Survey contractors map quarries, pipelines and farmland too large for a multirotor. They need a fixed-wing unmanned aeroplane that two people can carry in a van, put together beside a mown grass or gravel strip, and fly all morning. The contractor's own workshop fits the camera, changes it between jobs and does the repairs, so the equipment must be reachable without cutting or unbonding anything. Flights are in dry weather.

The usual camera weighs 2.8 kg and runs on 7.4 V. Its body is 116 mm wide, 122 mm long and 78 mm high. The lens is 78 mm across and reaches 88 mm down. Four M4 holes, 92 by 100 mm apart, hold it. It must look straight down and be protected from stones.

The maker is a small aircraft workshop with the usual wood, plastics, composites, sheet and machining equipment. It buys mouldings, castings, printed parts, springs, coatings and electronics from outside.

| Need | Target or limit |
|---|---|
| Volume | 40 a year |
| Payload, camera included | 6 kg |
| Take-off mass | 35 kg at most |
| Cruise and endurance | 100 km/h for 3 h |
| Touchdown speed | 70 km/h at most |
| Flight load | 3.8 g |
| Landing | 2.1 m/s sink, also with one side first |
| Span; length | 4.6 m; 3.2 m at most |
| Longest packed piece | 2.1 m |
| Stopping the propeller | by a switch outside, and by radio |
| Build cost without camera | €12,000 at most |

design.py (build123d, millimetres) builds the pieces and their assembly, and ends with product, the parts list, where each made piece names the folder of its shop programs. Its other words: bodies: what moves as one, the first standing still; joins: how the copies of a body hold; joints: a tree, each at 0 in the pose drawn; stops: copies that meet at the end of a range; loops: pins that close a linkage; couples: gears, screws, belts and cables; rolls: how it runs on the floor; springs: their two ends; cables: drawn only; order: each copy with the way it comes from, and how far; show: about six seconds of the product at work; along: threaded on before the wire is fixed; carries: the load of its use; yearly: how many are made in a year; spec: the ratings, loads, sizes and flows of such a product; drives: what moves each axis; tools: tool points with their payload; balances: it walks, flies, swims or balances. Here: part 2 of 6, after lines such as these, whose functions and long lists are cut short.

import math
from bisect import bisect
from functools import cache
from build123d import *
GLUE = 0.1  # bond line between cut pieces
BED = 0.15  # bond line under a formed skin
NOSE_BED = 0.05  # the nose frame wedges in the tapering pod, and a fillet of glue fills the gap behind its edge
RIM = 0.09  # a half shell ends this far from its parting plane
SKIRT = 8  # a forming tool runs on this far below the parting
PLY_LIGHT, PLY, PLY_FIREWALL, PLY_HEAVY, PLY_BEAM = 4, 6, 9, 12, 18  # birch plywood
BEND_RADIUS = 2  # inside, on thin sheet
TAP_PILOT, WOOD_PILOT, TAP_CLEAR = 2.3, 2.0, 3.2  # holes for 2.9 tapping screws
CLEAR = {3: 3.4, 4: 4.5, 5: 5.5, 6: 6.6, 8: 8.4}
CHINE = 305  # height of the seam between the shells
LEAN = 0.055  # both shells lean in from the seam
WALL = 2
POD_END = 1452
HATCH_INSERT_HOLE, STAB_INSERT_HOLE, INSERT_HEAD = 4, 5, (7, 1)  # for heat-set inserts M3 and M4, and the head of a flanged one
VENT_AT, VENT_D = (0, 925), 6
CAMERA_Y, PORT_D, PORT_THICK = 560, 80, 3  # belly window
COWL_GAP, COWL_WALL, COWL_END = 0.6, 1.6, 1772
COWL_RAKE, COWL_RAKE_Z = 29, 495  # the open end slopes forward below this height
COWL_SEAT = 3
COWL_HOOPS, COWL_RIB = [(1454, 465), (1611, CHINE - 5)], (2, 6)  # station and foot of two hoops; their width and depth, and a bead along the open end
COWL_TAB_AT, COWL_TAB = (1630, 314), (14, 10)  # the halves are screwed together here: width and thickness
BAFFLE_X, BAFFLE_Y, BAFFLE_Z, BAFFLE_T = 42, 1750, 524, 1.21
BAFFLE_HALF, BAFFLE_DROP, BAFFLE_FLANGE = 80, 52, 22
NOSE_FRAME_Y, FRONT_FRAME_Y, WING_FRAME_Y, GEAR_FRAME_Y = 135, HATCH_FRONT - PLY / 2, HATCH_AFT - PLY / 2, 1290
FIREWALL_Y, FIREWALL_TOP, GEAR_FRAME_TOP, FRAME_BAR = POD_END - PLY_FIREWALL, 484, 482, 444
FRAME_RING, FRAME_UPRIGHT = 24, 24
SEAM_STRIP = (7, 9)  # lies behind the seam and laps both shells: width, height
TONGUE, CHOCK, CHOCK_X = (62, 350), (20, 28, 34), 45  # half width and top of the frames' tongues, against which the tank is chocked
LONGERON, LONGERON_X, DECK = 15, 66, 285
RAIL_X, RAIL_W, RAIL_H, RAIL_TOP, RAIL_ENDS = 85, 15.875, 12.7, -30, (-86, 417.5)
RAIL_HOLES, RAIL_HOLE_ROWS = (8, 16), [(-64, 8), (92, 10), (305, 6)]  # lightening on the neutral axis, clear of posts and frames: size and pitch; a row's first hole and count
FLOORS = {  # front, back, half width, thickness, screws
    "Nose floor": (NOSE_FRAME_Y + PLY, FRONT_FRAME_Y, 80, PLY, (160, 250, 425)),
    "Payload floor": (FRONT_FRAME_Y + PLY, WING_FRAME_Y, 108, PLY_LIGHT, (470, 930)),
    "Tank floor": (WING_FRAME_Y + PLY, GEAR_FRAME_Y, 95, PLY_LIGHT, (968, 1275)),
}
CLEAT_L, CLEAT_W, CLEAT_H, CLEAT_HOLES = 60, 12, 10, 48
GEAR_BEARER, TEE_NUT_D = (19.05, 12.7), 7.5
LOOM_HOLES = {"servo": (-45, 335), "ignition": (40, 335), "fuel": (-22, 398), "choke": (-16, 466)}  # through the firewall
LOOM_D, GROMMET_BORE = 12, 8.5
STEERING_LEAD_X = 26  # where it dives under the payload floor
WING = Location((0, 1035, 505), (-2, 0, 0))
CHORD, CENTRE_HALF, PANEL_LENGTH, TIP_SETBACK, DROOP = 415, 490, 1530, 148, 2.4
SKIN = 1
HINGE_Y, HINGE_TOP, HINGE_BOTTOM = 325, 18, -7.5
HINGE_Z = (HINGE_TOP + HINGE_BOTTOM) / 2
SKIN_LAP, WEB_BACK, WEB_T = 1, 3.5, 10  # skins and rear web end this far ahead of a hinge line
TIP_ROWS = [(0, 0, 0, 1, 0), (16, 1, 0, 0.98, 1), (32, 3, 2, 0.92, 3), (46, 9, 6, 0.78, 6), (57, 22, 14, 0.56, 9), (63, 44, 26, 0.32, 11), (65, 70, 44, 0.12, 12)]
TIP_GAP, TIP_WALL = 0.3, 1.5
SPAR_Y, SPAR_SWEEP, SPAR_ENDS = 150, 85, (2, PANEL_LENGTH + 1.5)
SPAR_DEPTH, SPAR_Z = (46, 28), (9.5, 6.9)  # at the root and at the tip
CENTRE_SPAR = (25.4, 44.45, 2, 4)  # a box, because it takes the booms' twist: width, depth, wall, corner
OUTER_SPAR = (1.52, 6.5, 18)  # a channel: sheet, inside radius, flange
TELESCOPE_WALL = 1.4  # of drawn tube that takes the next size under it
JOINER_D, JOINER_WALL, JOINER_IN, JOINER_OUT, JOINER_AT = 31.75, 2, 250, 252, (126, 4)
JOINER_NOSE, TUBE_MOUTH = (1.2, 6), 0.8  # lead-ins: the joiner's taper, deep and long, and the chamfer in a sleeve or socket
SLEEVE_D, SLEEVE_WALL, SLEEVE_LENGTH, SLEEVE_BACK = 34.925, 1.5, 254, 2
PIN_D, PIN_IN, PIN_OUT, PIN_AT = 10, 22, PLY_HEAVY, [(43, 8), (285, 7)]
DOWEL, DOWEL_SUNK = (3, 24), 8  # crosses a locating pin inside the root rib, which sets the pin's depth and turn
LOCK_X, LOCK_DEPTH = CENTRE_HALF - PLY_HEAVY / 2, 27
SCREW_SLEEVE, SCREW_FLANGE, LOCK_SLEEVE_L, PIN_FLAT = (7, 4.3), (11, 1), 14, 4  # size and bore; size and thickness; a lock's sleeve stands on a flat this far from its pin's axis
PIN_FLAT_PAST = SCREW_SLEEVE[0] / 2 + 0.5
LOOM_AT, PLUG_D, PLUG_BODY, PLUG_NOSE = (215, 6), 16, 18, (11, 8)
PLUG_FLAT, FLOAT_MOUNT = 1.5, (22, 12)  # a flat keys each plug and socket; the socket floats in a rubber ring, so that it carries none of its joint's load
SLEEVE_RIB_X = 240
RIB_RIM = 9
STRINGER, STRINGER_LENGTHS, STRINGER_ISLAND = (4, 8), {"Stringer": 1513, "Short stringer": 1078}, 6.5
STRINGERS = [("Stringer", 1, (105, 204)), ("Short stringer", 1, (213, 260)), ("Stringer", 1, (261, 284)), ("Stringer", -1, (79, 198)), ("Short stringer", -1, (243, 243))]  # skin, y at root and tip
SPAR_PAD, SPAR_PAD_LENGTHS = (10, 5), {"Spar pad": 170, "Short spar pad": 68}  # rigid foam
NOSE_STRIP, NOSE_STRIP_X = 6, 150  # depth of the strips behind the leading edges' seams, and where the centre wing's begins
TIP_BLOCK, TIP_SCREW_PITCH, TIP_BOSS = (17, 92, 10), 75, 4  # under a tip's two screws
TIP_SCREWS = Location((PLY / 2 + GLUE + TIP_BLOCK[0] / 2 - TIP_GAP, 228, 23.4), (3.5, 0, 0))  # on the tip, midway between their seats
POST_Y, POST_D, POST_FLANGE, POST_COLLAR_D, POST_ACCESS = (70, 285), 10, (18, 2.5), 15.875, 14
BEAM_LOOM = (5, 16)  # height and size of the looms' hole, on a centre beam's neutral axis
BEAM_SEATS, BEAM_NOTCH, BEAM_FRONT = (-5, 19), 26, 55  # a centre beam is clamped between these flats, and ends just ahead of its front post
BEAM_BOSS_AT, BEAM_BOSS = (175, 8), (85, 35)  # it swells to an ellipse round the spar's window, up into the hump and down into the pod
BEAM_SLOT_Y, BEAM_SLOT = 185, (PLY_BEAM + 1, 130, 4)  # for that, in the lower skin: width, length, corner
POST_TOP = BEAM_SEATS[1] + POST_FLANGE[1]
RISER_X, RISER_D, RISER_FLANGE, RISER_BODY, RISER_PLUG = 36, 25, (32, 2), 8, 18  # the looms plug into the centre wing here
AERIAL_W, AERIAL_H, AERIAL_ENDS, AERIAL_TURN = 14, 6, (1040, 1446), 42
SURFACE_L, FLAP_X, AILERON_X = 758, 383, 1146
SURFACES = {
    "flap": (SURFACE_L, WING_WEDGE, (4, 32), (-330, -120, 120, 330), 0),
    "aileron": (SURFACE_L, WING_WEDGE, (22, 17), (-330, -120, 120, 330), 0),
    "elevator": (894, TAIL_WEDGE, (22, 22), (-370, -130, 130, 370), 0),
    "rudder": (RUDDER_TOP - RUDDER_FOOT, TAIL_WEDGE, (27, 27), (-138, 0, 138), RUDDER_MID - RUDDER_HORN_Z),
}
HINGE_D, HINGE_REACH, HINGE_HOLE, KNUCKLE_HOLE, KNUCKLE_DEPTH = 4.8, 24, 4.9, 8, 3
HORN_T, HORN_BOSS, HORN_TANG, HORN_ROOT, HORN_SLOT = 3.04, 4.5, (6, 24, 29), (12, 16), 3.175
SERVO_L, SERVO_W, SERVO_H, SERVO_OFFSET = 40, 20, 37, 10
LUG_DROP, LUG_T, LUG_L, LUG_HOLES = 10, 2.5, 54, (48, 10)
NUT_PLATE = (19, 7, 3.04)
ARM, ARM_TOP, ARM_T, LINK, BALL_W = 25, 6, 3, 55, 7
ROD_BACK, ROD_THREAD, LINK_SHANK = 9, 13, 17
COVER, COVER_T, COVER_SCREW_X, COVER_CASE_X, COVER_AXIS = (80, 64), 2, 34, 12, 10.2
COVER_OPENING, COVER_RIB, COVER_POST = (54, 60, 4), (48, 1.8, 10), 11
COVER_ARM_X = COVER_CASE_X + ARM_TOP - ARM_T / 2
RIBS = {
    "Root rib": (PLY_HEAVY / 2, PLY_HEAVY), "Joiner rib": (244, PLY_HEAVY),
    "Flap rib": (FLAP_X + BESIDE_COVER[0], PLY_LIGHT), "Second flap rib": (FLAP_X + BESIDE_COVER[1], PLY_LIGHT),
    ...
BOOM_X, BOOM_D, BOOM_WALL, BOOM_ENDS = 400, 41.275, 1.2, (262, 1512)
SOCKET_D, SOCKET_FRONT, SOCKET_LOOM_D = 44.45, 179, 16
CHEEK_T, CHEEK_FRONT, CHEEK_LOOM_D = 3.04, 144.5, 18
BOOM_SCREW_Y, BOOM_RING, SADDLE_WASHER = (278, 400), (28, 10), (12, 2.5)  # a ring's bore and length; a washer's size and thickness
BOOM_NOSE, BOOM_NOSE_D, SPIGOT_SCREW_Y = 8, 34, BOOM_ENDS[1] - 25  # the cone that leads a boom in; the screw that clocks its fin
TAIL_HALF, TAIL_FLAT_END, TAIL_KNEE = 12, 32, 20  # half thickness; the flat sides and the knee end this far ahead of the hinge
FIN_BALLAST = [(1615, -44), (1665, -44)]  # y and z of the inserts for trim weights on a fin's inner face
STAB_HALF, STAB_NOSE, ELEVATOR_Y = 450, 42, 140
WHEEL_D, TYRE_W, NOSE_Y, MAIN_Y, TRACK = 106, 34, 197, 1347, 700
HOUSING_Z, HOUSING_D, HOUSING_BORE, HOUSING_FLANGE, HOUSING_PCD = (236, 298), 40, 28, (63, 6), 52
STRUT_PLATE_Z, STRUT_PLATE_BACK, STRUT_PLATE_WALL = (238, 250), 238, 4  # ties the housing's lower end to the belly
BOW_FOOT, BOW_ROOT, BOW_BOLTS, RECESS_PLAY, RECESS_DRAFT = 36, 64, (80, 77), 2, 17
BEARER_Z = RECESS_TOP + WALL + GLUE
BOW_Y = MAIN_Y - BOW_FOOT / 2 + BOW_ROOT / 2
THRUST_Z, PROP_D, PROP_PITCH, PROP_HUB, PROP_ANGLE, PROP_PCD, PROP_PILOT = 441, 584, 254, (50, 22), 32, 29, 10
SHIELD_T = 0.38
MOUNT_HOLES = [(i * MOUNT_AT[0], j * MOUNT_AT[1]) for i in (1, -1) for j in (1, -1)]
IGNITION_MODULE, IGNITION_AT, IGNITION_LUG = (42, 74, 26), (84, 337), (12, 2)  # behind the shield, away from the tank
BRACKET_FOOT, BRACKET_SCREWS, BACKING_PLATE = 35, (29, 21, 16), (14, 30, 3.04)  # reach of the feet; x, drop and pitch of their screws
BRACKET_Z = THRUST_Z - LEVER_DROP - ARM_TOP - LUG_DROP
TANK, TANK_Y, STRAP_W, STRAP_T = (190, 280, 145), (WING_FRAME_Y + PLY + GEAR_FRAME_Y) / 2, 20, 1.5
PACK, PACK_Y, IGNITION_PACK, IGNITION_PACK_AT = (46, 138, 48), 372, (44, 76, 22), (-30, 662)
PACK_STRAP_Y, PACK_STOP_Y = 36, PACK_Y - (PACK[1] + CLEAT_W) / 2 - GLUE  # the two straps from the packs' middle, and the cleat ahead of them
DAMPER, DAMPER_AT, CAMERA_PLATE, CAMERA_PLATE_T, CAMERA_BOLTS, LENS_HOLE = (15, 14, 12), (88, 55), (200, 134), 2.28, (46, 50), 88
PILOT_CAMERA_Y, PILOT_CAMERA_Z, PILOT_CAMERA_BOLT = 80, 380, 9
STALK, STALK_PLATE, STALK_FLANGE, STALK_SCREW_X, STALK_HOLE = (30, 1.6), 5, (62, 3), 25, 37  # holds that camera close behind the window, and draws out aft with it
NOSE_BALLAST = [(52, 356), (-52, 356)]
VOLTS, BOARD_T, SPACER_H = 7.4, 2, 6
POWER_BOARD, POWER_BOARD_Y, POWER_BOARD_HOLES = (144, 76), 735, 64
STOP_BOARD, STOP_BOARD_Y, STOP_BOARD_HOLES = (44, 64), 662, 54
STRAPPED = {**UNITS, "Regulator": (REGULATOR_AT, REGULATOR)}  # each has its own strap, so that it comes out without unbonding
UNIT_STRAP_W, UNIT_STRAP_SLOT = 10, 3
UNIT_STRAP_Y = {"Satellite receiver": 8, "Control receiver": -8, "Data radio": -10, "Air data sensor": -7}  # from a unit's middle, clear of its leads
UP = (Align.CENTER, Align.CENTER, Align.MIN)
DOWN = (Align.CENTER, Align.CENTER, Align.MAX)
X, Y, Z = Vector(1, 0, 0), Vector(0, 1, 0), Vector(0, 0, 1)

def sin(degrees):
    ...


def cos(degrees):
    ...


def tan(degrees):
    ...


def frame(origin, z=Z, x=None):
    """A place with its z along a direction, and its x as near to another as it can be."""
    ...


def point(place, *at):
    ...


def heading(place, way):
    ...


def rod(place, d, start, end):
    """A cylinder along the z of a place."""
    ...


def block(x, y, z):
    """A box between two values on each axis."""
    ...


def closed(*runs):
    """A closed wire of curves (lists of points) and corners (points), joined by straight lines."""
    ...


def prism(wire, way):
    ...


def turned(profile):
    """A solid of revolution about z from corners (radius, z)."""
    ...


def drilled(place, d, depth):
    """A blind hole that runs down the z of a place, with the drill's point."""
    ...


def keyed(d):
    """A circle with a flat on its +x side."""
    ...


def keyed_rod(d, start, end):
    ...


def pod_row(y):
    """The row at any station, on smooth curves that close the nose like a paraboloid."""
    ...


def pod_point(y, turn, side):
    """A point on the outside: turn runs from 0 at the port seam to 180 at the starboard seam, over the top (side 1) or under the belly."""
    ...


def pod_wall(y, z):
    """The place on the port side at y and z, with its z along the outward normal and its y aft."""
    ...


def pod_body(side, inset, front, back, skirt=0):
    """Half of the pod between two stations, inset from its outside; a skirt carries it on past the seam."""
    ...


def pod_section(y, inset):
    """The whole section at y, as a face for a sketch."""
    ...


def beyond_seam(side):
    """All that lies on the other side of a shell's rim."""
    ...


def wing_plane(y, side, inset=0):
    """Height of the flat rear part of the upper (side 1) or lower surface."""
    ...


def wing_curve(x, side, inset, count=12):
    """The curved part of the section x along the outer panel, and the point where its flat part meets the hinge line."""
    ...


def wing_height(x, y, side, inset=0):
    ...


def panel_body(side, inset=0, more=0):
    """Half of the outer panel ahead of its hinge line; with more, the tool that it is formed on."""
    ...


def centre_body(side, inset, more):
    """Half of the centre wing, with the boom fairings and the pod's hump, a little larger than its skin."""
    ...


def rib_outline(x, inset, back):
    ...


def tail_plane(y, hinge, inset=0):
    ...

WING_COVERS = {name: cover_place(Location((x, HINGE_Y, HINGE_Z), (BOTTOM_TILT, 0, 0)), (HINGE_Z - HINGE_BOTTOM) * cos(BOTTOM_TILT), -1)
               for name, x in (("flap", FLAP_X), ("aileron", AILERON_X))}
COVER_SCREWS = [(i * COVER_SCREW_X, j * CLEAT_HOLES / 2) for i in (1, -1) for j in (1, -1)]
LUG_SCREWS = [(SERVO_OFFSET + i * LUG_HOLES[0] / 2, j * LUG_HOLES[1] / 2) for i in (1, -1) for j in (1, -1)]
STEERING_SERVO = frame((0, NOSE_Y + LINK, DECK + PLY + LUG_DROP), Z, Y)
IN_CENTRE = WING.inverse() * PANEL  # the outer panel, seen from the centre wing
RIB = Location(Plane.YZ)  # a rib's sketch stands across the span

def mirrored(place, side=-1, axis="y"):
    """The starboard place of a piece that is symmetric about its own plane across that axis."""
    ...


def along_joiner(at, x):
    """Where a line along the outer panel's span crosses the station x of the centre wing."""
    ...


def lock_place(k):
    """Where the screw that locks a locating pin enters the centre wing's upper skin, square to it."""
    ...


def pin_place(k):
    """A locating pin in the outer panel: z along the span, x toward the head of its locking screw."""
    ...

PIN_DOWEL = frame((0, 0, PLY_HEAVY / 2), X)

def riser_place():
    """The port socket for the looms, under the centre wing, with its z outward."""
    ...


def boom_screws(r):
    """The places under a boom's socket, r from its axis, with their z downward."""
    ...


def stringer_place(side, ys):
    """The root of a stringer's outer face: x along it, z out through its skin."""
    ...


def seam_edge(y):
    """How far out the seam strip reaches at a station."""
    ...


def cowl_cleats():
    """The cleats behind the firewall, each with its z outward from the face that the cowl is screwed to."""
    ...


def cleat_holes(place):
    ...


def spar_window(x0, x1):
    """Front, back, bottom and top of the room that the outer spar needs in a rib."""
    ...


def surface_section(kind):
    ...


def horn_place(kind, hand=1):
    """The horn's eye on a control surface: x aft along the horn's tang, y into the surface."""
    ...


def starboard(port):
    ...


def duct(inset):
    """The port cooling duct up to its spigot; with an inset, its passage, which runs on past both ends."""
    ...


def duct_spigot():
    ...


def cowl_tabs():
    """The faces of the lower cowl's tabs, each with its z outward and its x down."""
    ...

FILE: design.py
def cowl(side):
    front, back = POD_END + COWL_GAP, COWL_END + 8 if side > 0 else 1700
    screws = [at for cleat in cowl_cleats() for at in cleat_holes(cleat) if (at.position.Z - CHINE) * side > 0] + cowl_tabs() * (side > 0)
    mid_wall = pod_body(side, COWL_WALL / 2, front - 4, back + 4)
    rake = [Vector(-200, y, z) for y, z in ((COWL_END, 650), (COWL_END, COWL_RAKE_Z), (COWL_END - (COWL_RAKE_Z - 150) * tan(COWL_RAKE), 150), (1900, 150), (1900, 650))]
    with BuildPart() as shell:
        add(pod_body(side, 0, front, back))
        add(pod_body(side, COWL_WALL, front - 8, back + 8, SKIRT), mode=Mode.SUBTRACT)
        if side > 0:
            ribs = [block((-200, 200), (y, y + COWL_RIB[0]), (foot, 650)) for y, foot in COWL_HOOPS] + [prism(closed(*rake), X * 400).translate(Y * -COWL_RIB[0] * 1.5)]
            add([(rib & mid_wall) - pod_body(1, COWL_WALL + COWL_RIB[1], front - 8, back + 8, SKIRT) for rib in ribs])
        add([rod(at, 10, 0, 15) & mid_wall for at in screws])  # pads on the cleats and tabs
        add([rod(at, CLEAR[3], -1, 15) + rod(at, 6.5, COWL_SEAT, 15) for at in screws], mode=Mode.SUBTRACT)
        if side > 0:
            for s in (1, -1):  # bosses for the baffle
                at = Location((s * BAFFLE_X, BAFFLE_Y, BAFFLE_Z))
                add(rod(at, 12, 0, 8))
                add(rod(at, CLEAR[4], -1, 9), mode=Mode.SUBTRACT)
            for inset, mode in ((0, Mode.ADD), (COWL_WALL, Mode.SUBTRACT)):
                add([duct(inset), duct(inset).mirror(Plane.YZ)], mode=mode)
            add([duct_spigot(), duct_spigot().mirror(Plane.YZ)])
        add([prism(closed(*rake), X * 400), beyond_seam(side)], mode=Mode.SUBTRACT)
        for at in cowl_tabs() * (side < 0):
            across, deep = (-COWL_TAB[0] / 2, COWL_TAB[0] / 2), -COWL_TAB[1]
            add([block((-6, 14), across, (deep, 0)).moved(at), block((11, 19), across, (deep, 6)).moved(at) & mid_wall])
            add(rod(at, HATCH_INSERT_HOLE, deep - 1, 1), mode=Mode.SUBTRACT)
    return shell.part


def make_upper_cowl():  # its two mouths of 23 cm2 are the only way in: ram air in flight, and the propeller's suction on the ground, drive the air through the fins
    return cowl(1)


def make_lower_cowl():
    return cowl(-1)


def angle_sheet(thick, radius, leg, drop, half):
    """A sheet bent square: its top face at z = 0 runs aft, and its front face at y = 0 runs down."""
    with BuildPart() as sheet:
        with BuildSketch(Plane.YZ) as section:
            Polygon((0, 0), (0, -drop), (thick, -drop), (thick, -thick), (leg, -thick), (leg, 0), align=None)
            fillet(section.vertices().sort_by_distance((thick, -thick))[0], radius)
            fillet(section.vertices().sort_by_distance((0, 0))[0], radius + thick)
        extrude(amount=half, both=True)
    return sheet.part


def make_baffle():  # turns the hot air from the shrouds down to the open end, away from the nylon roof
    with BuildPart() as baffle:
        add(angle_sheet(BAFFLE_T, BEND_RADIUS, BAFFLE_FLANGE, BAFFLE_DROP, BAFFLE_HALF))
        with Locations(*((s * BAFFLE_X, BAFFLE_FLANGE - 8) for s in (1, -1))):
            Hole(CLEAR[4] / 2)
    return baffle.part


def cleat_with(hole):
    with BuildPart() as cleat:
        Box(CLEAT_W, CLEAT_L, CLEAT_H, align=DOWN)
        with GridLocations(0, CLEAT_HOLES, 1, 2):
            Hole(hole / 2)
    return cleat.part


def make_cleat():  # takes two tapping screws
    return cleat_with(TAP_PILOT)


def make_hatch_cleat():  # takes two M3 inserts, because the hatch comes off for every flight
    return cleat_with(HATCH_INSERT_HOLE)


def make_cowl_cleat():  # takes two M3 inserts, because the cowl comes off for plugs and filter
    return cleat_with(HATCH_INSERT_HOLE)


# ---------------------------------------------------------------- pod: skeleton

def rail_height(y):
    """Height of the wing rails' middle at a station of the pod."""
    start, way = point(WING, 0, 0, RAIL_TOP - RAIL_H / 2), heading(WING, Y)
    return start.Z + way.Z * (y - start.Y) / way.Y


def pod_frame(y, thick, smaller, top=None, opening=None, tongue=False, rails=False, bearers=False, holes=(), bed=BED):
    """A frame in its sketch (x, z), cut to the smaller of its two faces."""
    with BuildPart() as piece:
        with BuildSketch():
            add(pod_section(y + thick * smaller, WALL + bed))
            if top:
                with Locations((0, top)):
                    Rectangle(400, 200, align=UP[1:], mode=Mode.SUBTRACT)
            if opening:
                with BuildSketch(mode=Mode.SUBTRACT) as window:
                    add(pod_section(y, WALL + FRAME_RING))
                    with Locations((0, DECK + 8)):
                        Rectangle(400, opening - DECK - 8, align=UP[1:], mode=Mode.INTERSECT)
                    if tongue:
                        with Locations((0, TONGUE[1])):
                            Rectangle(2 * (BOW_BOLTS[0] if bearers else TONGUE[0]), 100, align=DOWN[1:], mode=Mode.SUBTRACT)
                    if bearers:  # an upright stands on each, and the tongue runs out into them
                        with Locations(*((s * BOW_BOLTS[0], DECK) for s in (1, -1))):
                            Rectangle(FRAME_UPRIGHT, opening - DECK + 1, align=UP[1:], mode=Mode.SUBTRACT)
                    fillet([v for v in window.vertices() if abs(v.Y - CHINE) > 1 and abs(v.X) > 1], 8)
                notch = min(seam_edge(y), seam_edge(y + thick)) - SEAM_STRIP[0] - GLUE
                with Locations(*((s * (notch + 10), CHINE) for s in (1, -1))):
                    Rectangle(20, SEAM_STRIP[1] + 2 * GLUE, mode=Mode.SUBTRACT)
            with Locations(*((s * LONGERON_X, DECK - LONGERON / 2) for s in (1, -1))):
                Rectangle(LONGERON + 2 * GLUE, LONGERON + 2 * GLUE, mode=Mode.SUBTRACT)
            if rails:
                with Locations(*((s * RAIL_X, rail_height(y + thick / 2)) for s in (1, -1))):
                    Rectangle(RAIL_W + 2 * GLUE, RAIL_H + 4 * GLUE + thick * tan(2), mode=Mode.SUBTRACT)
            if bearers:
                with Locations(*((s * BOW_BOLTS[0], BEARER_Z + GEAR_BEARER[1] / 2) for s in (1, -1))):
                    Rectangle(GEAR_BEARER[0] + 2 * GLUE, GEAR_BEARER[1] + 2 * GLUE, mode=Mode.SUBTRACT)
            for x, z, width, height in holes:
                with Locations((x, z)):
                    if width == height:
                        Circle(width / 2, mode=Mode.SUBTRACT)
                    else:
                        SlotOverall(width, height, mode=Mode.SUBTRACT)
        extrude(amount=thick / 2, both=True)
    return piece.part


def make_nose_frame():
    stalk = [(s * STALK_SCREW_X, PILOT_CAMERA_Z, WOOD_PILOT, WOOD_PILOT) for s in (1, -1)] + [(0, PILOT_CAMERA_Z, STALK_HOLE, STALK_HOLE)]
    ballast = [(*at, TEE_NUT_D, TEE_NUT_D) for at in NOSE_BALLAST]
    return pod_frame(NOSE_FRAME_Y, PLY, 0, holes=stalk + ballast + [(0, 318, 124, 42), (0, 426, 60, 32), (0, 270, 70, 24)], bed=NOSE_BED)


def make_front_frame():
    return pod_frame(FRONT_FRAME_Y, PLY, 0, opening=505, holes=[(0, 250, 96, 50)])


def make_wing_frame():
    return pod_frame(WING_FRAME_Y, PLY, 0, opening=FRAME_BAR + 10, tongue=True, rails=True, holes=[(0, 248, 96, 54), (0, 316, 56, 40), (0, 492, 110, 36)])


def make_gear_frame():  # its uprights lead a landing straight from the gear bearers to the wing rails
    return pod_frame(GEAR_FRAME_Y, PLY, 1, top=GEAR_FRAME_TOP, opening=FRAME_BAR, tongue=True, rails=True, bearers=True, holes=[(0, 248, 96, 54), (0, 316, 56, 40)])


def make_seam_strip():  # the port one, about the seam's plane
    front, back = NOSE_FRAME_Y + PLY + GLUE, FIREWALL_Y - GLUE
    edge = [Vector(seam_edge(y), y) for y in (front + (back - front) * k / 32 for k in range(33))]
    with BuildPart() as strip:
        extrude(Face(closed(edge, [p - X * SEAM_STRIP[0] for p in edge[::-1]])), SEAM_STRIP[1] / 2, Z, both=True)
    return strip.part


def make_tank_chock():
    with BuildPart() as chock:
        Box(*CHOCK)
    return chock.part


def make_strut_plate():  # with the floor above it, it takes the nose leg's moment as a pair of forces
    (low, high), wall, front = STRUT_PLATE_Z, STRUT_PLATE_WALL, NOSE_FRAME_Y + PLY + GLUE
    ends, axis = (front - 10, STRUT_PLATE_BACK + 10), Location((0, NOSE_Y, 0))
    with BuildPart() as plate:
        add(pod_body(-1, WALL + BED, *ends) & block((-150, 150), (front, STRUT_PLATE_BACK), (low, high)))
        add(pod_body(-1, WALL + BED + wall / 2, *ends) & block((-150, 150), (front + wall / 2, STRUT_PLATE_BACK - wall / 2), (low + wall, high + 1)), mode=Mode.SUBTRACT)
        add(rod(axis, HOUSING_D + 2 * wall, low + 1, high))
        add(rod(axis, HOUSING_D + 2 * GLUE, low - 1, high + 1), mode=Mode.SUBTRACT)
    return plate.part


STALK_L = NOSE_FRAME_Y + PLY - PILOT_CAMERA_Y


def make_camera_stalk():  # z forward from the nose frame's aft face
    d, wall = STALK
    with BuildPart() as stalk:
        with BuildSketch():
            SlotOverall(STALK_FLANGE[0], d + 1)
            with GridLocations(2 * STALK_SCREW_X, 0, 2, 1):
                Circle(TAP_CLEAR / 2, mode=Mode.SUBTRACT)
        extrude(amount=-STALK_FLANGE[1])
        Cylinder(d / 2, STALK_L, align=UP)
        add(rod(Location(), d - 2 * wall, -STALK_FLANGE[1], STALK_L - STALK_PLATE), mode=Mode.SUBTRACT)
        Hole(8 / 2)
        with GridLocations(2 * PILOT_CAMERA_BOLT, 0, 2, 1):
            Hole(CLEAR[3] / 2)
    return stalk.part


def lead_holes():
    return [LOOM_HOLES[name] for name in ("servo", "ignition", "choke")]


def firewall_holes():
    """The holes that firewall and heat shield share: x, z, size."""
    return [(x, THRUST_Z + z, CLEAR[6]) for x, z in MOUNT_HOLES] + [(*at, LOOM_D) for at in LOOM_HOLES.values()] + [(*at, CLEAR[3]) for at in bracket_screws()]


def bracket_screws():
    x, drop, pitch = BRACKET_SCREWS
    return [(i * x, BRACKET_Z - drop + j * pitch / 2) for i in (1, -1) for j in (1, -1)]


def module_screws():
    return [(IGNITION_AT[0], IGNITION_AT[1] + s * (IGNITION_MODULE[1] + IGNITION_LUG[0]) / 2) for s in (1, -1)]


def make_firewall():
    holes = [(x, z, d, d) for x, z, d in firewall_holes()] + [(x, z, WOOD_PILOT, WOOD_PILOT) for x, z in module_screws()]
    return pod_frame(FIREWALL_Y, PLY_FIREWALL, 1, top=FIREWALL_TOP, rails=True, bearers=True, holes=holes + [(0, 280, 92, 60), (-90, 358, 54, 54), (0, 434, 44, 34)])


def make_heat_shield():  # covers the whole firewall round the cowl's cleats, and shuts the hump of the wing off from the engine
    with BuildPart() as shield:
        with BuildSketch():
            add(pod_section(POD_END + 1, WALL))
            for cleat in cowl_cleats():
                out = heading(cleat, Z)
                with Locations(Location((cleat.position.X, cleat.position.Z), math.degrees(math.atan2(out.Z, out.X)))):
                    Rectangle(2 * CLEAT_H + 1, CLEAT_L + 1, mode=Mode.SUBTRACT)
            for x, z, d in firewall_holes() + [(x, z, TAP_CLEAR) for x, z in module_screws()]:
                with Locations((x, z)):
                    Circle(d / 2, mode=Mode.SUBTRACT)
        extrude(amount=SHIELD_T / 2, both=True)
    return shield.part


def power_board_screws():
    return [(i * LONGERON_X, POWER_BOARD_Y + j * POWER_BOARD_HOLES / 2) for i in (1, -1) for j in (1, -1)]


def stop_board_screws():
    return [(LONGERON_X, STOP_BOARD_Y + j * STOP_BOARD_HOLES / 2) for j in (1, -1)]


def longeron_holes():
    return sorted({y for floor in FLOORS.values() for y in floor[4]} | {y for _, y in power_board_screws() + stop_board_screws()})


def make_longeron():
    with BuildPart() as longeron:
        add(block((-LONGERON / 2, LONGERON / 2), (NOSE_FRAME_Y, POD_END), (-LONGERON, 0)))
        with Locations(*((0, y) for y in longeron_holes())):
            Hole(WOOD_PILOT / 2)
    return longeron.part


def rail_holes():
    return [frame((RAIL_W / 2, first + k * RAIL_HOLES[1], -RAIL_H / 2), X) for first, count in RAIL_HOLE_ROWS for k in range(count)]


def make_wing_rail():
    with BuildPart() as rail:
        add(block((-RAIL_W / 2, RAIL_W / 2), RAIL_ENDS, (-RAIL_H, 0)))
        with Locations(*((0, y) for y in POST_Y)):
            Hole(6 / 2)
        with Locations(*rail_holes()):
            Hole(RAIL_HOLES[0] / 2)
    return rail.part


def floor(name, holes=(), windows=()):
    """A floor between two frames. Holes: x, y, size. Windows: x, y, width, length, corner."""
    front, back, half, thick, screws = FLOORS[name]
    with BuildPart() as piece:
        with BuildSketch():
            with Locations((0, (front + back) / 2)):
                RectangleRounded(2 * half, back - front - 2 * GLUE - 0.4, 6)
            for x, y, d in [*holes, *((s * LONGERON_X, y, TAP_CLEAR) for y in screws for s in (1, -1))]:
                with Locations((x, y)):
                    Circle(d / 2, mode=Mode.SUBTRACT)
            for x, y, width, length, corner in windows:
                with Locations((x, y)):
                    RectangleRounded(width, length, corner, mode=Mode.SUBTRACT)
        extrude(amount=thick)
    return piece.part


def housing_screws():
    return [(HOUSING_PCD / 2 * cos(a), NOSE_Y + HOUSING_PCD / 2 * sin(a)) for a in range(45, 360, 90)]


def damper_spots():
    return [(i * DAMPER_AT[0], j * DAMPER_AT[1]) for i in (1, -1) for j in (1, -1)]


def make_nose_floor():
    lugs = [(p.X, p.Y, CLEAR[3]) for p in (point(STEERING_SERVO, *at, 0) for at in LUG_SCREWS)]
    holes = [(0, NOSE_Y, HOUSING_D + 0.4), *((x, y, CLEAR[4]) for x, y in housing_screws()), *lugs, *((s * CLEAT_HOLES / 2, PACK_STOP_Y, TAP_CLEAR) for s in (1, -1))]
    servo = (0, NOSE_Y + LINK + SERVO_OFFSET, SERVO_W + 0.6, SERVO_L + 0.6, 0.5)
    slots = [(i * (PACK[0] + 0.5 + PLY / 2), PACK_Y + j * PACK_STRAP_Y, PLY, STRAP_W + 4, 1) for i in (1, -1) for j in (1, -1)]
    return floor("Nose floor", holes, [servo, *slots, *((0, PACK_Y + j * PACK_STRAP_Y, 60, 40, 8) for j in (1, -1))])


def strapped_units():
    """The units on the payload floor: name, x, y."""
    return [(name, s * x, y) for name, ((x, y), _) in STRAPPED.items() for s in ((1, -1) if name == "Regulator" else (1,))]


def unit_strap(name):
    """The corners of a unit's strap, which runs under the longeron too if the unit stands over one."""
    (x, _), (wide, _, high) = STRAPPED[name]
    foot = abs(x) - LONGERON_X + LONGERON / 2 + 0.5
    if foot < 0:
        return [(wide / 2, high), (wide / 2, -PLY_LIGHT)]
    half = max(wide / 2, foot)
    return [(half, high), *[(half, -PLY_LIGHT)] * (half > foot), (foot, -PLY_LIGHT - LONGERON)]


def make_payload_floor():
    holes = [(0, CAMERA_Y, LENS_HOLE), *((x, CAMERA_Y + y, CLEAR[4]) for x, y in damper_spots()), *((x, y, TAP_CLEAR) for x, y in power_board_screws() + stop_board_screws())]
    slots = [(IGNITION_PACK_AT[0], IGNITION_PACK_AT[1] + s * (IGNITION_PACK[0] + PLY) / 2, STRAP_W + 4, PLY, 1) for s in (1, -1)]
    slots += [(x + s * (unit_strap(name)[0][0] + UNIT_STRAP_SLOT / 2), y + UNIT_STRAP_Y.get(name, 0), UNIT_STRAP_SLOT, UNIT_STRAP_W + 4, 1)
              for name, x, y in strapped_units() for s in (1, -1)]
    windows = [(0, 483, 96, 40, 12), (STEERING_LEAD_X, STOP_BOARD_Y, 20, 36, 6), (0, POWER_BOARD_Y, 96, 66, 12), *((s * 90, POWER_BOARD_Y - 10, 18, 100, 8) for s in (1, -1))]
    return floor("Payload floor", holes + [(*VENT_AT, 12)], slots + windows)


def make_tank_floor():
    return floor("Tank floor", windows=[(0, TANK_Y + j * 100, 96, 76, 12) for j in (-1, 0, 1)])


def make_gear_bearer():  # runs through gear frame and firewall. A landing on one wheel puts 3.7 kN on it: 230 MPa in the bar, and 18 MPa on the gear frame's slot
    with BuildPart() as bearer:
        add(block((-GEAR_BEARER[0] / 2, GEAR_BEARER[0] / 2), (GEAR_FRAME_Y - BOW_Y, POD_END - BOW_Y), (0, GEAR_BEARER[1])))
        with GridLocations(0, BOW_BOLTS[1], 1, 2):
            Hole(6 / 2)
    return bearer.part


def camera_bolts():
    return [(i * CAMERA_BOLTS[0], j * CAMERA_BOLTS[1]) for i in (1, -1) for j in (1, -1)]


def make_camera_plate():
    with BuildPart() as plate:
        with BuildSketch():
            RectangleRounded(*CAMERA_PLATE, 12)
            Circle(LENS_HOLE / 2, mode=Mode.SUBTRACT)
            with Locations(*damper_spots(), *camera_bolts()):
                Circle(CLEAR[4] / 2, mode=Mode.SUBTRACT)
            with GridLocations(2 * DAMPER_AT[0] - 22, 0, 2, 1):
                RectangleRounded(26, 74, 8, mode=Mode.SUBTRACT)
        extrude(amount=CAMERA_PLATE_T)
    return plate.part


def bush(outside, bore, length, edge=0.3):
    with BuildPart() as piece:
        Cylinder(outside / 2, length, align=UP)
        chamfer(piece.edges().filter_by(GeomType.CIRCLE), edge)
        Hole(bore / 2)
    return piece.part


def make_board_spacer():
    return bush(7, CLEAR[3], SPACER_H)


def circuit_board(size, holes):
    with BuildPart() as board:
        with BuildSketch():
            RectangleRounded(*size, 3)
            with Locations(*holes):
                Circle(TAP_CLEAR / 2, mode=Mode.SUBTRACT)
        extrude(amount=BOARD_T)
    return board.part


def make_power_board():
    return circuit_board(POWER_BOARD, [(x, y - POWER_BOARD_Y) for x, y in power_board_screws()])


def make_stop_board():
    return circuit_board(STOP_BOARD, [(0, y - STOP_BOARD_Y) for _, y in stop_board_screws()])


# ---------------------------------------------------------------- centre wing

def bolt_access(y):
    """The place on the hump, over a wing bolt, where its key goes in."""
    station = point(WING, RAIL_X, y, 50).Y
    wide, high, _, n, _ = pod_row(station)
    return WING.inverse() * pod_wall(station, CHINE + high * (1 - (RAIL_X / (wide - LEAN * high)) ** n) ** (1 / n))


def centre_holes(side):
    """The holes in a skin of the centre wing: place, size."""
    if side > 0:
        holes = [(bolt_access(y), POST_ACCESS) for y in POST_Y] + [(lock_place(k), SCREW_SLEEVE[0] + 2 * GLUE) for k in range(2)]
    else:
        holes = [(frame((RAIL_X, y, wing_height(0, y, -1)), -Z), round(POST_COLLAR_D + 1)) for y in POST_Y] + [(riser_place(), RISER_D)]
        holes += [(at, SADDLE_WASHER[0] + 1) for at in boom_screws(SOCKET_D / 2 + BED + SKIN)]
    return [(mirrored(at, s), d) for at, d in holes for s in (1, -1)]


def centre_skin(side):
    with BuildPart() as skin:
        add(centre_body(side, 0, 6))
        add(centre_body(side, SKIN, 12), mode=Mode.SUBTRACT)
        add(block((-CENTRE_HALF, CENTRE_HALF), (-1e-3, CHORD), sorted((side * RIM, side * 150))), mode=Mode.INTERSECT)
        add([rod(at, d, -7, 7) for at, d in centre_holes(side)], mode=Mode.SUBTRACT)
        if side < 0:
            with BuildSketch():
                with Locations(*((s * RAIL_X, BEAM_SLOT_Y) for s in (1, -1))):
                    RectangleRounded(*BEAM_SLOT)
            extrude(amount=RAIL_TOP, mode=Mode.SUBTRACT)
    return skin.part


def make_centre_upper_skin():
    return centre_skin(1)


def make_centre_lower_skin():
    return centre_skin(-1)


AERIAL = Location((0, sum(AERIAL_ENDS) / 2, 560), (-AERIAL_TURN, 0, 0))  # its own frame lies askew, as it stands in the printer


def make_aerial_strip():  # the ridge along the spine; the radio's aerial stands upright under the belly
    spots = [pod_point(AERIAL_ENDS[0] + (AERIAL_ENDS[1] - AERIAL_ENDS[0]) * k / 10, 90, 1) + Z * BED for k in range(11)]
    with BuildPart() as strip:
        add(Solid.make_loft([closed([p + Vector(AERIAL_W / 2 * cos(a), 0, AERIAL_H * sin(a)) for a in range(0, 181, 30)]) for p in spots]).moved(AERIAL.inverse()))
    return strip.part


def make_centre_spar():
    wide, deep, wall, corner = CENTRE_SPAR
    with BuildPart() as spar:
        with BuildSketch(Plane.YZ):
            RectangleRounded(wide, deep, corner)
            RectangleRounded(wide - 2 * wall, deep - 2 * wall, corner - wall, mode=Mode.SUBTRACT)
        extrude(amount=CENTRE_HALF - 1, both=True)
    return spar.part


def rib(x, thick, spar, corners, holes=(), bays=(), shapes=(), stringers=(), nose=False, boss=None, back=HINGE_Y - WEB_BACK - WEB_T - GLUE):
    """A rib in its sketch (y, z), with the spar's window. Holes: y, z, size. Bays: from, to, lightened as far as the rim allows.
    Shapes are other openings, and a boss adds to its outline; it is notched for the stringers at these places, and cut short for a nose strip."""
    front, rear, bottom, top = spar
    notches = []
    for place in stringers:
        way, out = heading(place, X), heading(place, Z)
        foot = place.position + way * ((x - thick / 2 - place.position.X) / way.X) - out * (STRINGER[1] + GLUE + thick / 200)
        notches.append((Location((foot.Y, foot.Z), math.degrees(math.atan2(-out.Y, out.Z))), STRINGER[0] + 2 * GLUE + thick * abs(way.Y)))
    with BuildPart() as piece:
        with BuildSketch():
            add(rib_outline(x, SKIN + BED, back))
            if boss:
                add(boss)
            with BuildSketch(mode=Mode.SUBTRACT) as window:
                Polygon((front - GLUE, bottom - GLUE), (rear + GLUE, bottom - GLUE), (rear + GLUE, top + GLUE), (front - GLUE, top + GLUE), align=None)
                fillet(window.vertices().group_by(Axis.X)[0], corners[0] + GLUE)
                fillet(window.vertices().group_by(Axis.X)[-1], corners[1] + GLUE)
            for y, z, d in holes:
                with Locations((y, z)):
                    Circle(d / 2, mode=Mode.SUBTRACT)
            for shape in shapes:
                add(shape, mode=Mode.SUBTRACT)
            for start, end in bays:
                with BuildSketch(mode=Mode.SUBTRACT) as bay:
                    Polygon(*((y, wing_height(x, y, side) - side * RIB_RIM) for y, side in ((start, -1), (end, -1), (end, 1), (start, 1))), align=None)
                    fillet(bay.vertices(), 4)
                    for foot, _ in notches:
                        with Locations(foot):
                            Circle(STRINGER_ISLAND, mode=Mode.SUBTRACT)
            for foot, width in notches:
                with Locations(foot):
                    Rectangle(width, 2 * STRINGER[1], align=UP[1:], mode=Mode.SUBTRACT)
            if nose:
                Rectangle(2 * (TIP_SETBACK * x / PANEL_LENGTH + SKIN + BED + NOSE_STRIP + GLUE), 100, mode=Mode.SUBTRACT)
        extrude(amount=thick / 2, both=True)
    return piece.part


def centre_rib(thick, holes, bays, **more):
    wide, deep, _, corner = CENTRE_SPAR
    return rib(0, thick, (SPAR_Y, SPAR_Y + wide, SPAR_Z[0] - deep / 2, SPAR_Z[0] + deep / 2), (corner, corner), holes, bays, **more)


def slant_hole(at, d, x):
    """A hole through a heavy rib for a piece that follows the outer panel's droop."""
    spot = along_joiner(at, x)
    return spot.Y, spot.Z, round(d + PLY_HEAVY * tan(DROOP) + GLUE, 1)

def make_centre_beam():  # carries the wing bolts; a landing on one wheel comes up through the rear one, and bends the beam most at the spar's window
    with BuildSketch() as boss:
        with Locations(BEAM_BOSS_AT):
            Ellipse(*BEAM_BOSS)
    with BuildSketch() as notches:
        for y, width in ((0, 2 * POST_Y[0] + BEAM_NOTCH), (POST_Y[1], BEAM_NOTCH)):
            with Locations(*((y, z + s * 15) for z, s in zip(BEAM_SEATS, (-1, 1)))):
                RectangleRounded(width, 30, 3.5)
        Rectangle(2 * BEAM_FRONT, 60)
    with BuildPart() as beam:
        add(centre_rib(PLY_BEAM, [(110, 7, 24), (LOOM_AT[0], *BEAM_LOOM)], [], shapes=notches.faces(), boss=boss.sketch))
        add([rod(frame((y, 0, 0), Y), POST_D + GLUE, -50, 50) for y in POST_Y], mode=Mode.SUBTRACT)
    return beam.part


def make_sleeve_rib():
    return centre_rib(PLY_HEAVY, [slant_hole(JOINER_AT, SLEEVE_D, SLEEVE_RIB_X + PLY_HEAVY / 2)], [(30, 90), (196, 292)], nose=True)


def nose_strip(section, front, length):
    """A moulding along x that fills the nose of a section."""
    with BuildPart() as strip:
        with BuildSketch(Plane.YZ):
            add(section.translate(X * -front))
            Rectangle(2 * NOSE_STRIP, 60, mode=Mode.INTERSECT)
        extrude(amount=length / 2, both=True)
    return strip.part


CENTRE_STRIP_L = CENTRE_HALF - PLY_HEAVY - 1 - NOSE_STRIP_X


def make_centre_nose_strip():
    return nose_strip(rib_outline(0, SKIN + BED, HINGE_Y), SKIN + BED, CENTRE_STRIP_L)


def lock_in_rib(k):
    return (RIB * Location((0, 0, LOCK_X))).inverse() * lock_place(k)


def make_end_rib():  # its slots hold the locating pins closely fore and aft
    y, z, d = slant_hole(LOOM_AT, FLOAT_MOUNT[0], LOCK_X)
    with BuildSketch() as slots:
        for *at, high in (slant_hole(at, PIN_D, LOCK_X) for at in PIN_AT):
            with Locations(tuple(at)):
                SlotOverall(high, PIN_D + GLUE, rotation=90)
    with BuildPart() as end:
        add(centre_rib(PLY_HEAVY, [slant_hole(JOINER_AT, SLEEVE_D, LOCK_X)], [(68, 96), (236, 266)], shapes=[keyed(d).translate((y, z, 0)), *slots.faces()], back=CHORD - 18))
        for k in range(2):
            add([drilled(lock_in_rib(k), CLEAR[4], LOCK_DEPTH), drilled(lock_in_rib(k), SCREW_SLEEVE[0] + GLUE, LOCK_SLEEVE_L + PIN_FLAT)], mode=Mode.SUBTRACT)
    return end.part


def screw_sleeve_profile(length):
    r, flange, top = SCREW_SLEEVE[0] / 2, SCREW_FLANGE[0] / 2, length + SCREW_FLANGE[1]
    return [(r - 0.3, 0), (r, 0.3), (r, length), (flange, length), (flange, top - 0.3), (flange - 0.3, top)]


def screw_sleeve(length):
    """A flanged sleeve that stands on z = 0."""
    with BuildPart() as sleeve:
        add(turned([(0, 0), *screw_sleeve_profile(length), (0, length + SCREW_FLANGE[1])]))
        Hole(SCREW_SLEEVE[1] / 2)
    return sleeve.part


def make_lock_sleeve():
    return screw_sleeve(LOCK_SLEEVE_L)


CENTRE_WEB_Y = HINGE_Y - WEB_BACK - WEB_T


def centre_web(start, end):
    """A rear web in its sketch (x, z), hollowed where it meets a boom's socket."""
    bottom, top = (wing_plane(CENTRE_WEB_Y + PLY, side, SKIN + BED) for side in (-1, 1))
    with BuildPart() as web:
        with BuildSketch():
            Polygon((start, bottom), (end, bottom), (end, top), (start, top), align=None)
            with GridLocations(2 * BOOM_X, 0, 2, 1):
                Circle(SOCKET_D / 2 + GLUE, mode=Mode.SUBTRACT)
        extrude(amount=PLY / 2, both=True)
    return web.part


def make_centre_web():
    return centre_web(-BOOM_X + 15, BOOM_X - 15)


def make_stub_web():
    return centre_web(BOOM_X + 15, CENTRE_HALF - PLY_HEAVY - GLUE)


def make_boom_cheek():  # one on each side of a boom's socket hands the tail's moment to the spar; its epoxy fillets aren't drawn
    with BuildPart() as cheek:
        add(centre_rib(CHEEK_T, [(LOOM_AT[0], 0, CHEEK_LOOM_D)], []))
        add(block((-1, CHEEK_FRONT), (-50, 50), (-5, 5)), mode=Mode.SUBTRACT)
    return cheek.part


def tube(d, wall, length, holes=()):
    """A tube along z. Holes in its wall: z, size, direction."""
    with BuildPart() as piece:
        with BuildSketch():
            Circle(d / 2)
            Circle(d / 2 - wall, mode=Mode.SUBTRACT)
        extrude(amount=length)
        for z, size, way in holes:
            add(rod(frame((0, 0, z), way), size, 0, d), mode=Mode.SUBTRACT)
    return piece.part


def mouthed_tube(d, wall, length, end, holes=()):
    """A tube with a lead-in inside its first (0) or last (-1) end."""
    with BuildPart() as piece:
        add(tube(d, wall, length, holes))
        chamfer(piece.faces().sort_by(Axis.Z)[end].inner_wires()[0].edges(), TUBE_MOUTH)
    return piece.part


SOCKET_HOLES = [(y - SOCKET_FRONT, CLEAR[5], Y) for y in BOOM_SCREW_Y] + [(LOOM_AT[0] - SOCKET_FRONT, SOCKET_LOOM_D, X * s) for s in (1, -1)]


def make_boom_socket():
    return mouthed_tube(SOCKET_D, TELESCOPE_WALL, CHORD - SOCKET_FRONT, -1, SOCKET_HOLES)


def make_socket_disc():
    with BuildPart() as disc:
        Cylinder(SOCKET_D / 2 - TELESCOPE_WALL - GLUE, PLY, align=UP)
        add(keyed_rod(FLOAT_MOUNT[0] + 0.5, 0, PLY), mode=Mode.SUBTRACT)
    return disc.part


BOOM_BORE = BOOM_D - 2 * BOOM_WALL


def make_boom_disc():  # the boom's nose. Its plug's flat faces outboard, so that a boom won't seat on the wrong side
    spigot = BOOM_BORE / 2 - BED
    with BuildPart() as disc:
        add(turned([(0, 0), (BOOM_NOSE_D / 2, 0), (BOOM_D / 2 - BED, BOOM_NOSE - 1), (BOOM_D / 2 - BED, BOOM_NOSE), (spigot, BOOM_NOSE), (spigot, BOOM_NOSE + PLY - 1), (spigot - 0.6, BOOM_NOSE + PLY), (0, BOOM_NOSE + PLY)]))
        add(keyed_rod(PLUG_D + 2 * BED, 0, BOOM_NOSE + PLY), mode=Mode.SUBTRACT)
    return disc.part


def make_boom_ring():
    with BuildPart() as piece:
        add(bush(BOOM_BORE - 2 * GLUE, *BOOM_RING, 0.5))
        add(rod(frame((0, 0, BOOM_RING[1] / 2), Y), 5, 0, BOOM_D), mode=Mode.SUBTRACT)
    return piece.part


def make_sleeve():
    return mouthed_tube(SLEEVE_D, SLEEVE_WALL, SLEEVE_LENGTH, 0)


def post_profile():
    top, r, flange = POST_TOP - RAIL_TOP, POST_D / 2, POST_FLANGE[0] / 2
    return [(r - 0.5, 0), (r, 0.5), (r, top - POST_FLANGE[1]), (flange, top - POST_FLANGE[1]), (flange, top - 0.3), (flange - 0.3, top)]


def make_wing_post():  # its flange holds the beam down on a collar, and its foot takes the rest of the bolt's clamp off the wood
    with BuildPart() as post:
        add(turned([(0, 0), *post_profile(), (0, POST_TOP - RAIL_TOP)]))
        Hole(CLEAR[6] / 2)
    return post.part


def make_post_collar():  # stands on the rail and carries the beam
    return bush(POST_COLLAR_D - 0.4, POST_D + GLUE, BEAM_SEATS[0] - RAIL_TOP)


# ---------------------------------------------------------------- outer panels

def cover_cuts(place):
    """The opening under a servo cover and its four screw holes."""
    with BuildPart() as cuts:
        with BuildSketch(Plane(place).offset(-2)):
            RectangleRounded(*COVER_OPENING)
            with Locations(*COVER_SCREWS):
                Circle(TAP_CLEAR / 2)
        extrude(amount=5)
    return cuts.solids()


def outer_skin(side):
    with BuildPart() as skin:
        add(panel_body(side))
        add(panel_body(side, SKIN, 12), mode=Mode.SUBTRACT)
        add(block((-50, PANEL_LENGTH + 50), (-50, CHORD), sorted((side * RIM, -side * 50))), mode=Mode.SUBTRACT)
        if side < 0:
            for place in WING_COVERS.values():
                add(cover_cuts(place), mode=Mode.SUBTRACT)
    return skin.part


@cache
def make_port_upper_skin():
    return outer_skin(1)


@cache
def make_port_lower_skin():
    return outer_skin(-1)


def make_starboard_upper_skin():
    return starboard(make_port_upper_skin())


def make_starboard_lower_skin():
    return starboard(make_port_lower_skin())


def spar_depth(x):
    return SPAR_DEPTH[0] + (SPAR_DEPTH[1] - SPAR_DEPTH[0]) * x / PANEL_LENGTH


def make_outer_spar():  # a tapered channel along x: its web's front face at y = 0, its flanges aft
    thick, radius, flange = OUTER_SPAR
    with BuildPart() as spar:
        for x in SPAR_ENDS:
            depth = spar_depth(x)
            with BuildSketch(Plane.YZ.offset(x)):
                for inset, mode in ((0, Mode.ADD), (thick, Mode.SUBTRACT)):
                    with Locations((inset, 0)):
                        RectangleRounded(2 * flange, depth - 2 * inset, radius + thick - inset, align=(Align.MIN, Align.CENTER), mode=mode)
                Rectangle(2 * flange, 2 * depth, mode=Mode.INTERSECT)
        loft(ruled=True)
    return spar.part


def make_stringer(name="Stringer"):
    with BuildPart() as stringer:
        Box(STRINGER_LENGTHS[name], *STRINGER, align=(Align.MIN, Align.CENTER, Align.MAX))
    return stringer.part


def make_short_stringer():
    return make_stringer("Short stringer")


def make_spar_pad(name="Spar pad"):  # bonds a skin to the spar's flange between two ribs
    with BuildPart() as pad:
        Box(SPAR_PAD_LENGTHS[name], *SPAR_PAD, align=UP)
    return pad.part


def make_short_spar_pad():
    return make_spar_pad("Short spar pad")


def make_nose_strip():  # has the tip's section; toward the root it is bedded in filled epoxy, which isn't drawn
    return nose_strip(rib_outline(PANEL_LENGTH, SKIN + BED, HINGE_Y), TIP_SETBACK + SKIN + BED, PANEL_LENGTH - PLY_HEAVY)


def make_tip_block():
    with BuildPart() as piece:
        Box(*TIP_BLOCK, align=DOWN)
        with GridLocations(0, TIP_SCREW_PITCH, 1, 2):
            Hole(WOOD_PILOT / 2)
    return piece.part


def rib_stringers(name):
    """The stringers that lie in a rib; they butt against the root rib, and none enters the tip rib."""
    return [k for k, (piece, _, _) in enumerate(STRINGERS) if PLY_HEAVY < RIBS[name][0] < PLY_HEAVY + STRINGER_LENGTHS[piece]]


def outer_rib(name):
    """A rib of an outer panel, cut to its outer face, which is the smaller."""
    middle, thick = RIBS[name]
    x = middle + thick / 2
    spar, on_joiner = spar_window(x - thick, x), x < JOINER_OUT
    holes, shapes = [(*JOINER_AT, JOINER_D + 2 * GLUE)] * on_joiner, []
    bays = [(TIP_SETBACK * x / PANEL_LENGTH + 26, (JOINER_AT[0] - 36) if on_joiner else spar[0] - 10), (spar[1] + 10, HINGE_Y - 26)] * (name != "Tip rib")
    if name == "Root rib":
        holes += [(*at, PIN_D) for at in PIN_AT]
        shapes, bays = [keyed(PLUG_D + GLUE).translate((*LOOM_AT, 0))], [(68, 96), (234, 266)]
    stringers = [stringer_place(*STRINGERS[k][1:]) for k in rib_stringers(name)]
    return rib(x, thick, spar, (OUTER_SPAR[0] + OUTER_SPAR[1], 3.4), holes, bays, shapes, stringers, nose=bool(stringers))


def dowel_in_rib(k):
    """Where a dowel's hole enters the root rib's edge."""
    return (RIB * Location((0, 0, PLY_HEAVY / 2))).inverse() * pin_place(k) * PIN_DOWEL * Location((0, 0, DOWEL[1] / 2 + DOWEL_SUNK))


def make_root_rib():
    with BuildPart() as root:
        add(outer_rib("Root rib"))
        add([drilled(dowel_in_rib(k), DOWEL[0] + GLUE, DOWEL[1] + DOWEL_SUNK) for k in range(2)], mode=Mode.SUBTRACT)
    return root.part


def make_joiner_rib():
    return outer_rib("Joiner rib")


def make_flap_rib():
    return outer_rib("Flap rib")


def make_second_flap_rib():
    return outer_rib("Second flap rib")


def make_middle_rib():
    return outer_rib("Middle rib")


def make_second_middle_rib():
    return outer_rib("Second middle rib")


def make_aileron_rib():
    return outer_rib("Aileron rib")


def make_second_aileron_rib():
    return outer_rib("Second aileron rib")


def make_outer_rib():
    return outer_rib("Outer rib")


def make_tip_rib():
    return outer_rib("Tip rib")


def web_section(wing):
    """The rear web between the skins, about its hinge line."""
    if wing:
        return [(y, wing_plane(HINGE_Y + y, side, SKIN + GLUE) - HINGE_Z) for y, side in ((-WEB_BACK - WEB_T, -1), (-WEB_BACK, -1), (-WEB_BACK, 1), (-WEB_BACK - WEB_T, 1))]
    return [(y, side * tail_plane(y, 0, SKIN + GLUE)) for y, side in ((-WEB_BACK - WEB_T, -1), (-WEB_BACK, -1), (-WEB_BACK, 1), (-WEB_BACK - WEB_T, 1))]


WING_WEB_X = (FLAP_X + AILERON_X) / 2
WEBS = {  # half length, hinges
    True: (WING_WEB_X, [x + hinge - WING_WEB_X for x in (FLAP_X, AILERON_X) for hinge in SURFACES["flap"][3]]),
    False: (STAB_HALF, SURFACES["elevator"][3]),
}


def rear_web(wing):
    half, hinges = WEBS[wing]
    with BuildPart() as web:
        with BuildSketch(Plane.YZ):
            Polygon(*web_section(wing), align=None)
        extrude(amount=half, both=True)
        add([rod(frame((x, 0, 0), Y), HINGE_HOLE, -20, 0) for x in hinges], mode=Mode.SUBTRACT)
    return web.part


def make_wing_web():
    return rear_web(True)


def make_joiner():
    r, bore, length = JOINER_D / 2, JOINER_D / 2 - JOINER_WALL, JOINER_IN + JOINER_OUT
    with BuildPart() as joiner:
        add(turned([(bore, 0), (r - JOINER_NOSE[0], 0), (r, JOINER_NOSE[1]), (r, length), (bore, length)]))
    return joiner.part


def pin_profile():
    r = PIN_D / 2 - GLUE / 2
    return [(0, -PIN_IN), (r - 2, -PIN_IN), (r, 3 - PIN_IN), (r, PIN_OUT - 0.5), (r - 0.5, PIN_OUT), (0, PIN_OUT)]


def pin_thread():
    """Where the locking screw crosses a locating pin."""
    return frame((0, 0, (LOCK_X - IN_CENTRE.position.X - PIN_AT[0][1] * sin(DROOP)) / cos(DROOP)), (cos(DROOP), 0, -sin(DROOP)))


def pin_flat():
    """What is cut from a locating pin, square to its screw, from its tip to past the sleeve's foot."""
    return block((-PIN_IN, PIN_FLAT_PAST), (-PIN_D, PIN_D), (PIN_FLAT, PIN_D)).moved(frame(pin_thread().position, heading(pin_thread(), Z), Z))


def make_locating_pin():
    with BuildPart() as pin:
        add(turned(pin_profile()))
        add(pin_flat(), mode=Mode.SUBTRACT)
        add([rod(pin_thread(), 4, -8, 8), rod(PIN_DOWEL, DOWEL[0] + GLUE, -8, 8)], mode=Mode.SUBTRACT)
    return pin.part


def tip_section(row, inset=0, back=CHORD):
    x, nose, tail, thick, rise = row
    length = CHORD - TIP_SETBACK

    def move(p):
        share = (p.Y - TIP_SETBACK) / length
        return Vector(x, TIP_SETBACK + nose + share * (length - nose - tail), p.Z * thick + rise * (1.3 * share ** 2 - 0.3))

    runs = []
    for side in (1, -1):
        points, _ = wing_curve(PANEL_LENGTH, side, inset)
        stations = [points[-1].Y + (back - points[-1].Y) * k / 4 for k in range(5)]
        flat_part = [Vector(0, y, wing_plane(y, side, inset) + side * (1 / thick - 1) * 0.45 * (k / 4) * (inset == 0)) for k, y in enumerate(stations)]
        runs += [[move(p) for p in run][::side] for run in (points, flat_part)[::side]]
    return closed(*runs)


def tip_screws():
    return [TIP_SCREWS * Location((0, s * TIP_SCREW_PITCH / 2, 0)) for s in (1, -1)]


@cache
def make_port_wing_tip():  # a cap over the tip rib
    with BuildPart() as tip:
        add(Solid.make_loft([tip_section(row) for row in TIP_ROWS]))
        add(prism(rib_outline(PANEL_LENGTH, SKIN + BED - GLUE, HINGE_Y - WEB_BACK - WEB_T).outer_wire(), Z * (PLY / 2 - TIP_GAP + GLUE + 1)).moved(RIB * Location((0, 0, -1))), mode=Mode.SUBTRACT)
        add(Solid.make_loft([tip_section(row, TIP_WALL / row[3] + 0.2, CHORD - 25) for row in [(-1, *TIP_ROWS[0][1:])] + TIP_ROWS[1:4]]), mode=Mode.SUBTRACT)
        add([rod(at, 9, -TIP_BOSS, -0.5) for at in tip_screws()])
        add([rod(at, TAP_CLEAR, -TIP_BOSS, 1) + rod(at, 6.5, 0, 3) for at in tip_screws()], mode=Mode.SUBTRACT)
    return tip.part


def make_starboard_wing_tip():
    return starboard(make_port_wing_tip())


# ---------------------------------------------------------------- control surfaces and their linkage

def control_surface(kind, hand=1):
    length, _, _, hinges, _ = SURFACES[kind]
    front, back, depth = HORN_TANG
    with BuildPart() as surface:
        with BuildSketch(Plane.YZ):
            Polygon(*surface_section(kind)[::-1], align=None)
        extrude(amount=length / 2, both=True)
        for x in hinges:
            at = frame((x, 0, 0), -Y)
            add([drilled(at, HINGE_HOLE, HINGE_REACH + 1), drilled(at, KNUCKLE_HOLE, KNUCKLE_DEPTH)], mode=Mode.SUBTRACT)
        with BuildSketch(Plane(horn_place(kind, hand) * frame(((front + back) / 2, depth + GLUE, 0), -Y, X))):
            SlotCenterToCenter(back - front, HORN_SLOT)
        extrude(amount=depth, mode=Mode.SUBTRACT)
    return surface.part


def make_flap():
    return control_surface("flap")


def make_aileron():
    return control_surface("aileron")


def make_elevator():
    return control_surface("elevator")


def make_port_rudder():
    return control_surface("rudder")


def make_starboard_rudder():
    return control_surface("rudder", -1)


def make_horn():
    front, back, depth = HORN_TANG
    with BuildPart() as horn:
        with BuildSketch():
            with BuildLine():
                eye = CenterArc((0, 0), HORN_BOSS, 140, 165)
                Polyline(eye @ 1, (back, HORN_ROOT[1]), (back, depth), (front, depth), (front, HORN_ROOT[0]), eye @ 0)
            make_face()
            Circle(3 / 2, mode=Mode.SUBTRACT)
        extrude(amount=HORN_T / 2, both=True)
    return horn.part


def make_pushrod():
    with BuildPart() as pushrod:
        Cylinder(3 / 2, LINK - 2 * ROD_BACK, align=UP)
    return pushrod.part


def make_nut_plate():  # under a servo's lug
    with BuildPart() as plate:
        with BuildSketch():
            RectangleRounded(NUT_PLATE[1], NUT_PLATE[0], 2)
            with GridLocations(0, LUG_HOLES[1], 1, 2):
                Circle(3 / 2, mode=Mode.SUBTRACT)
        extrude(amount=NUT_PLATE[2])
    return plate.part


def make_servo_cover():  # x along the servo's shaft, z into the wing
    lug, edge, (long, thick, high) = COVER_CASE_X - LUG_DROP, COVER_OPENING[1] / 2 - 0.8, COVER_RIB
    with BuildPart() as cover:
        with BuildSketch():
            RectangleRounded(*COVER, 5)
            with Locations(*COVER_SCREWS):
                Circle(TAP_CLEAR / 2, mode=Mode.SUBTRACT)
            with Locations((COVER_ARM_X, 0)):
                SlotOverall(2 * SERVO_OFFSET + 30, ARM_T + 2, rotation=90, mode=Mode.SUBTRACT)
        extrude(amount=-COVER_T)
        for s in (1, -1):
            add(block((lug - COVER_POST, lug), sorted((s * (SERVO_L / 2 + 0.3), s * edge)), (0, COVER_AXIS + SERVO_W / 2 - 1)))
            add(block((-long / 2, long / 2), sorted((s * (edge - thick), s * edge)), (0, high)))
        add([rod(frame((lug, i * LUG_HOLES[0] / 2, COVER_AXIS + j * LUG_HOLES[1] / 2), X), TAP_PILOT, -COVER_POST - 0.5, 0.5) for i in (1, -1) for j in (1, -1)], mode=Mode.SUBTRACT)
    return cover.part


# ---------------------------------------------------------------- booms and tail

BOOM_HOLES = [(y - BOOM_ENDS[0], CLEAR[5], Y) for y in BOOM_SCREW_Y] + [(SPIGOT_SCREW_Y - BOOM_ENDS[0], 3, Y)]
SPIGOT_SCREW = frame((0, SPIGOT_SCREW_Y, -BOOM_D / 2), -Z)


def make_boom():
    return tube(BOOM_D, BOOM_WALL, BOOM_ENDS[1] - BOOM_ENDS[0], BOOM_HOLES)


def fin_ballast():
    return [frame((-TAIL_HALF, y, z), -X) for y, z in FIN_BALLAST]
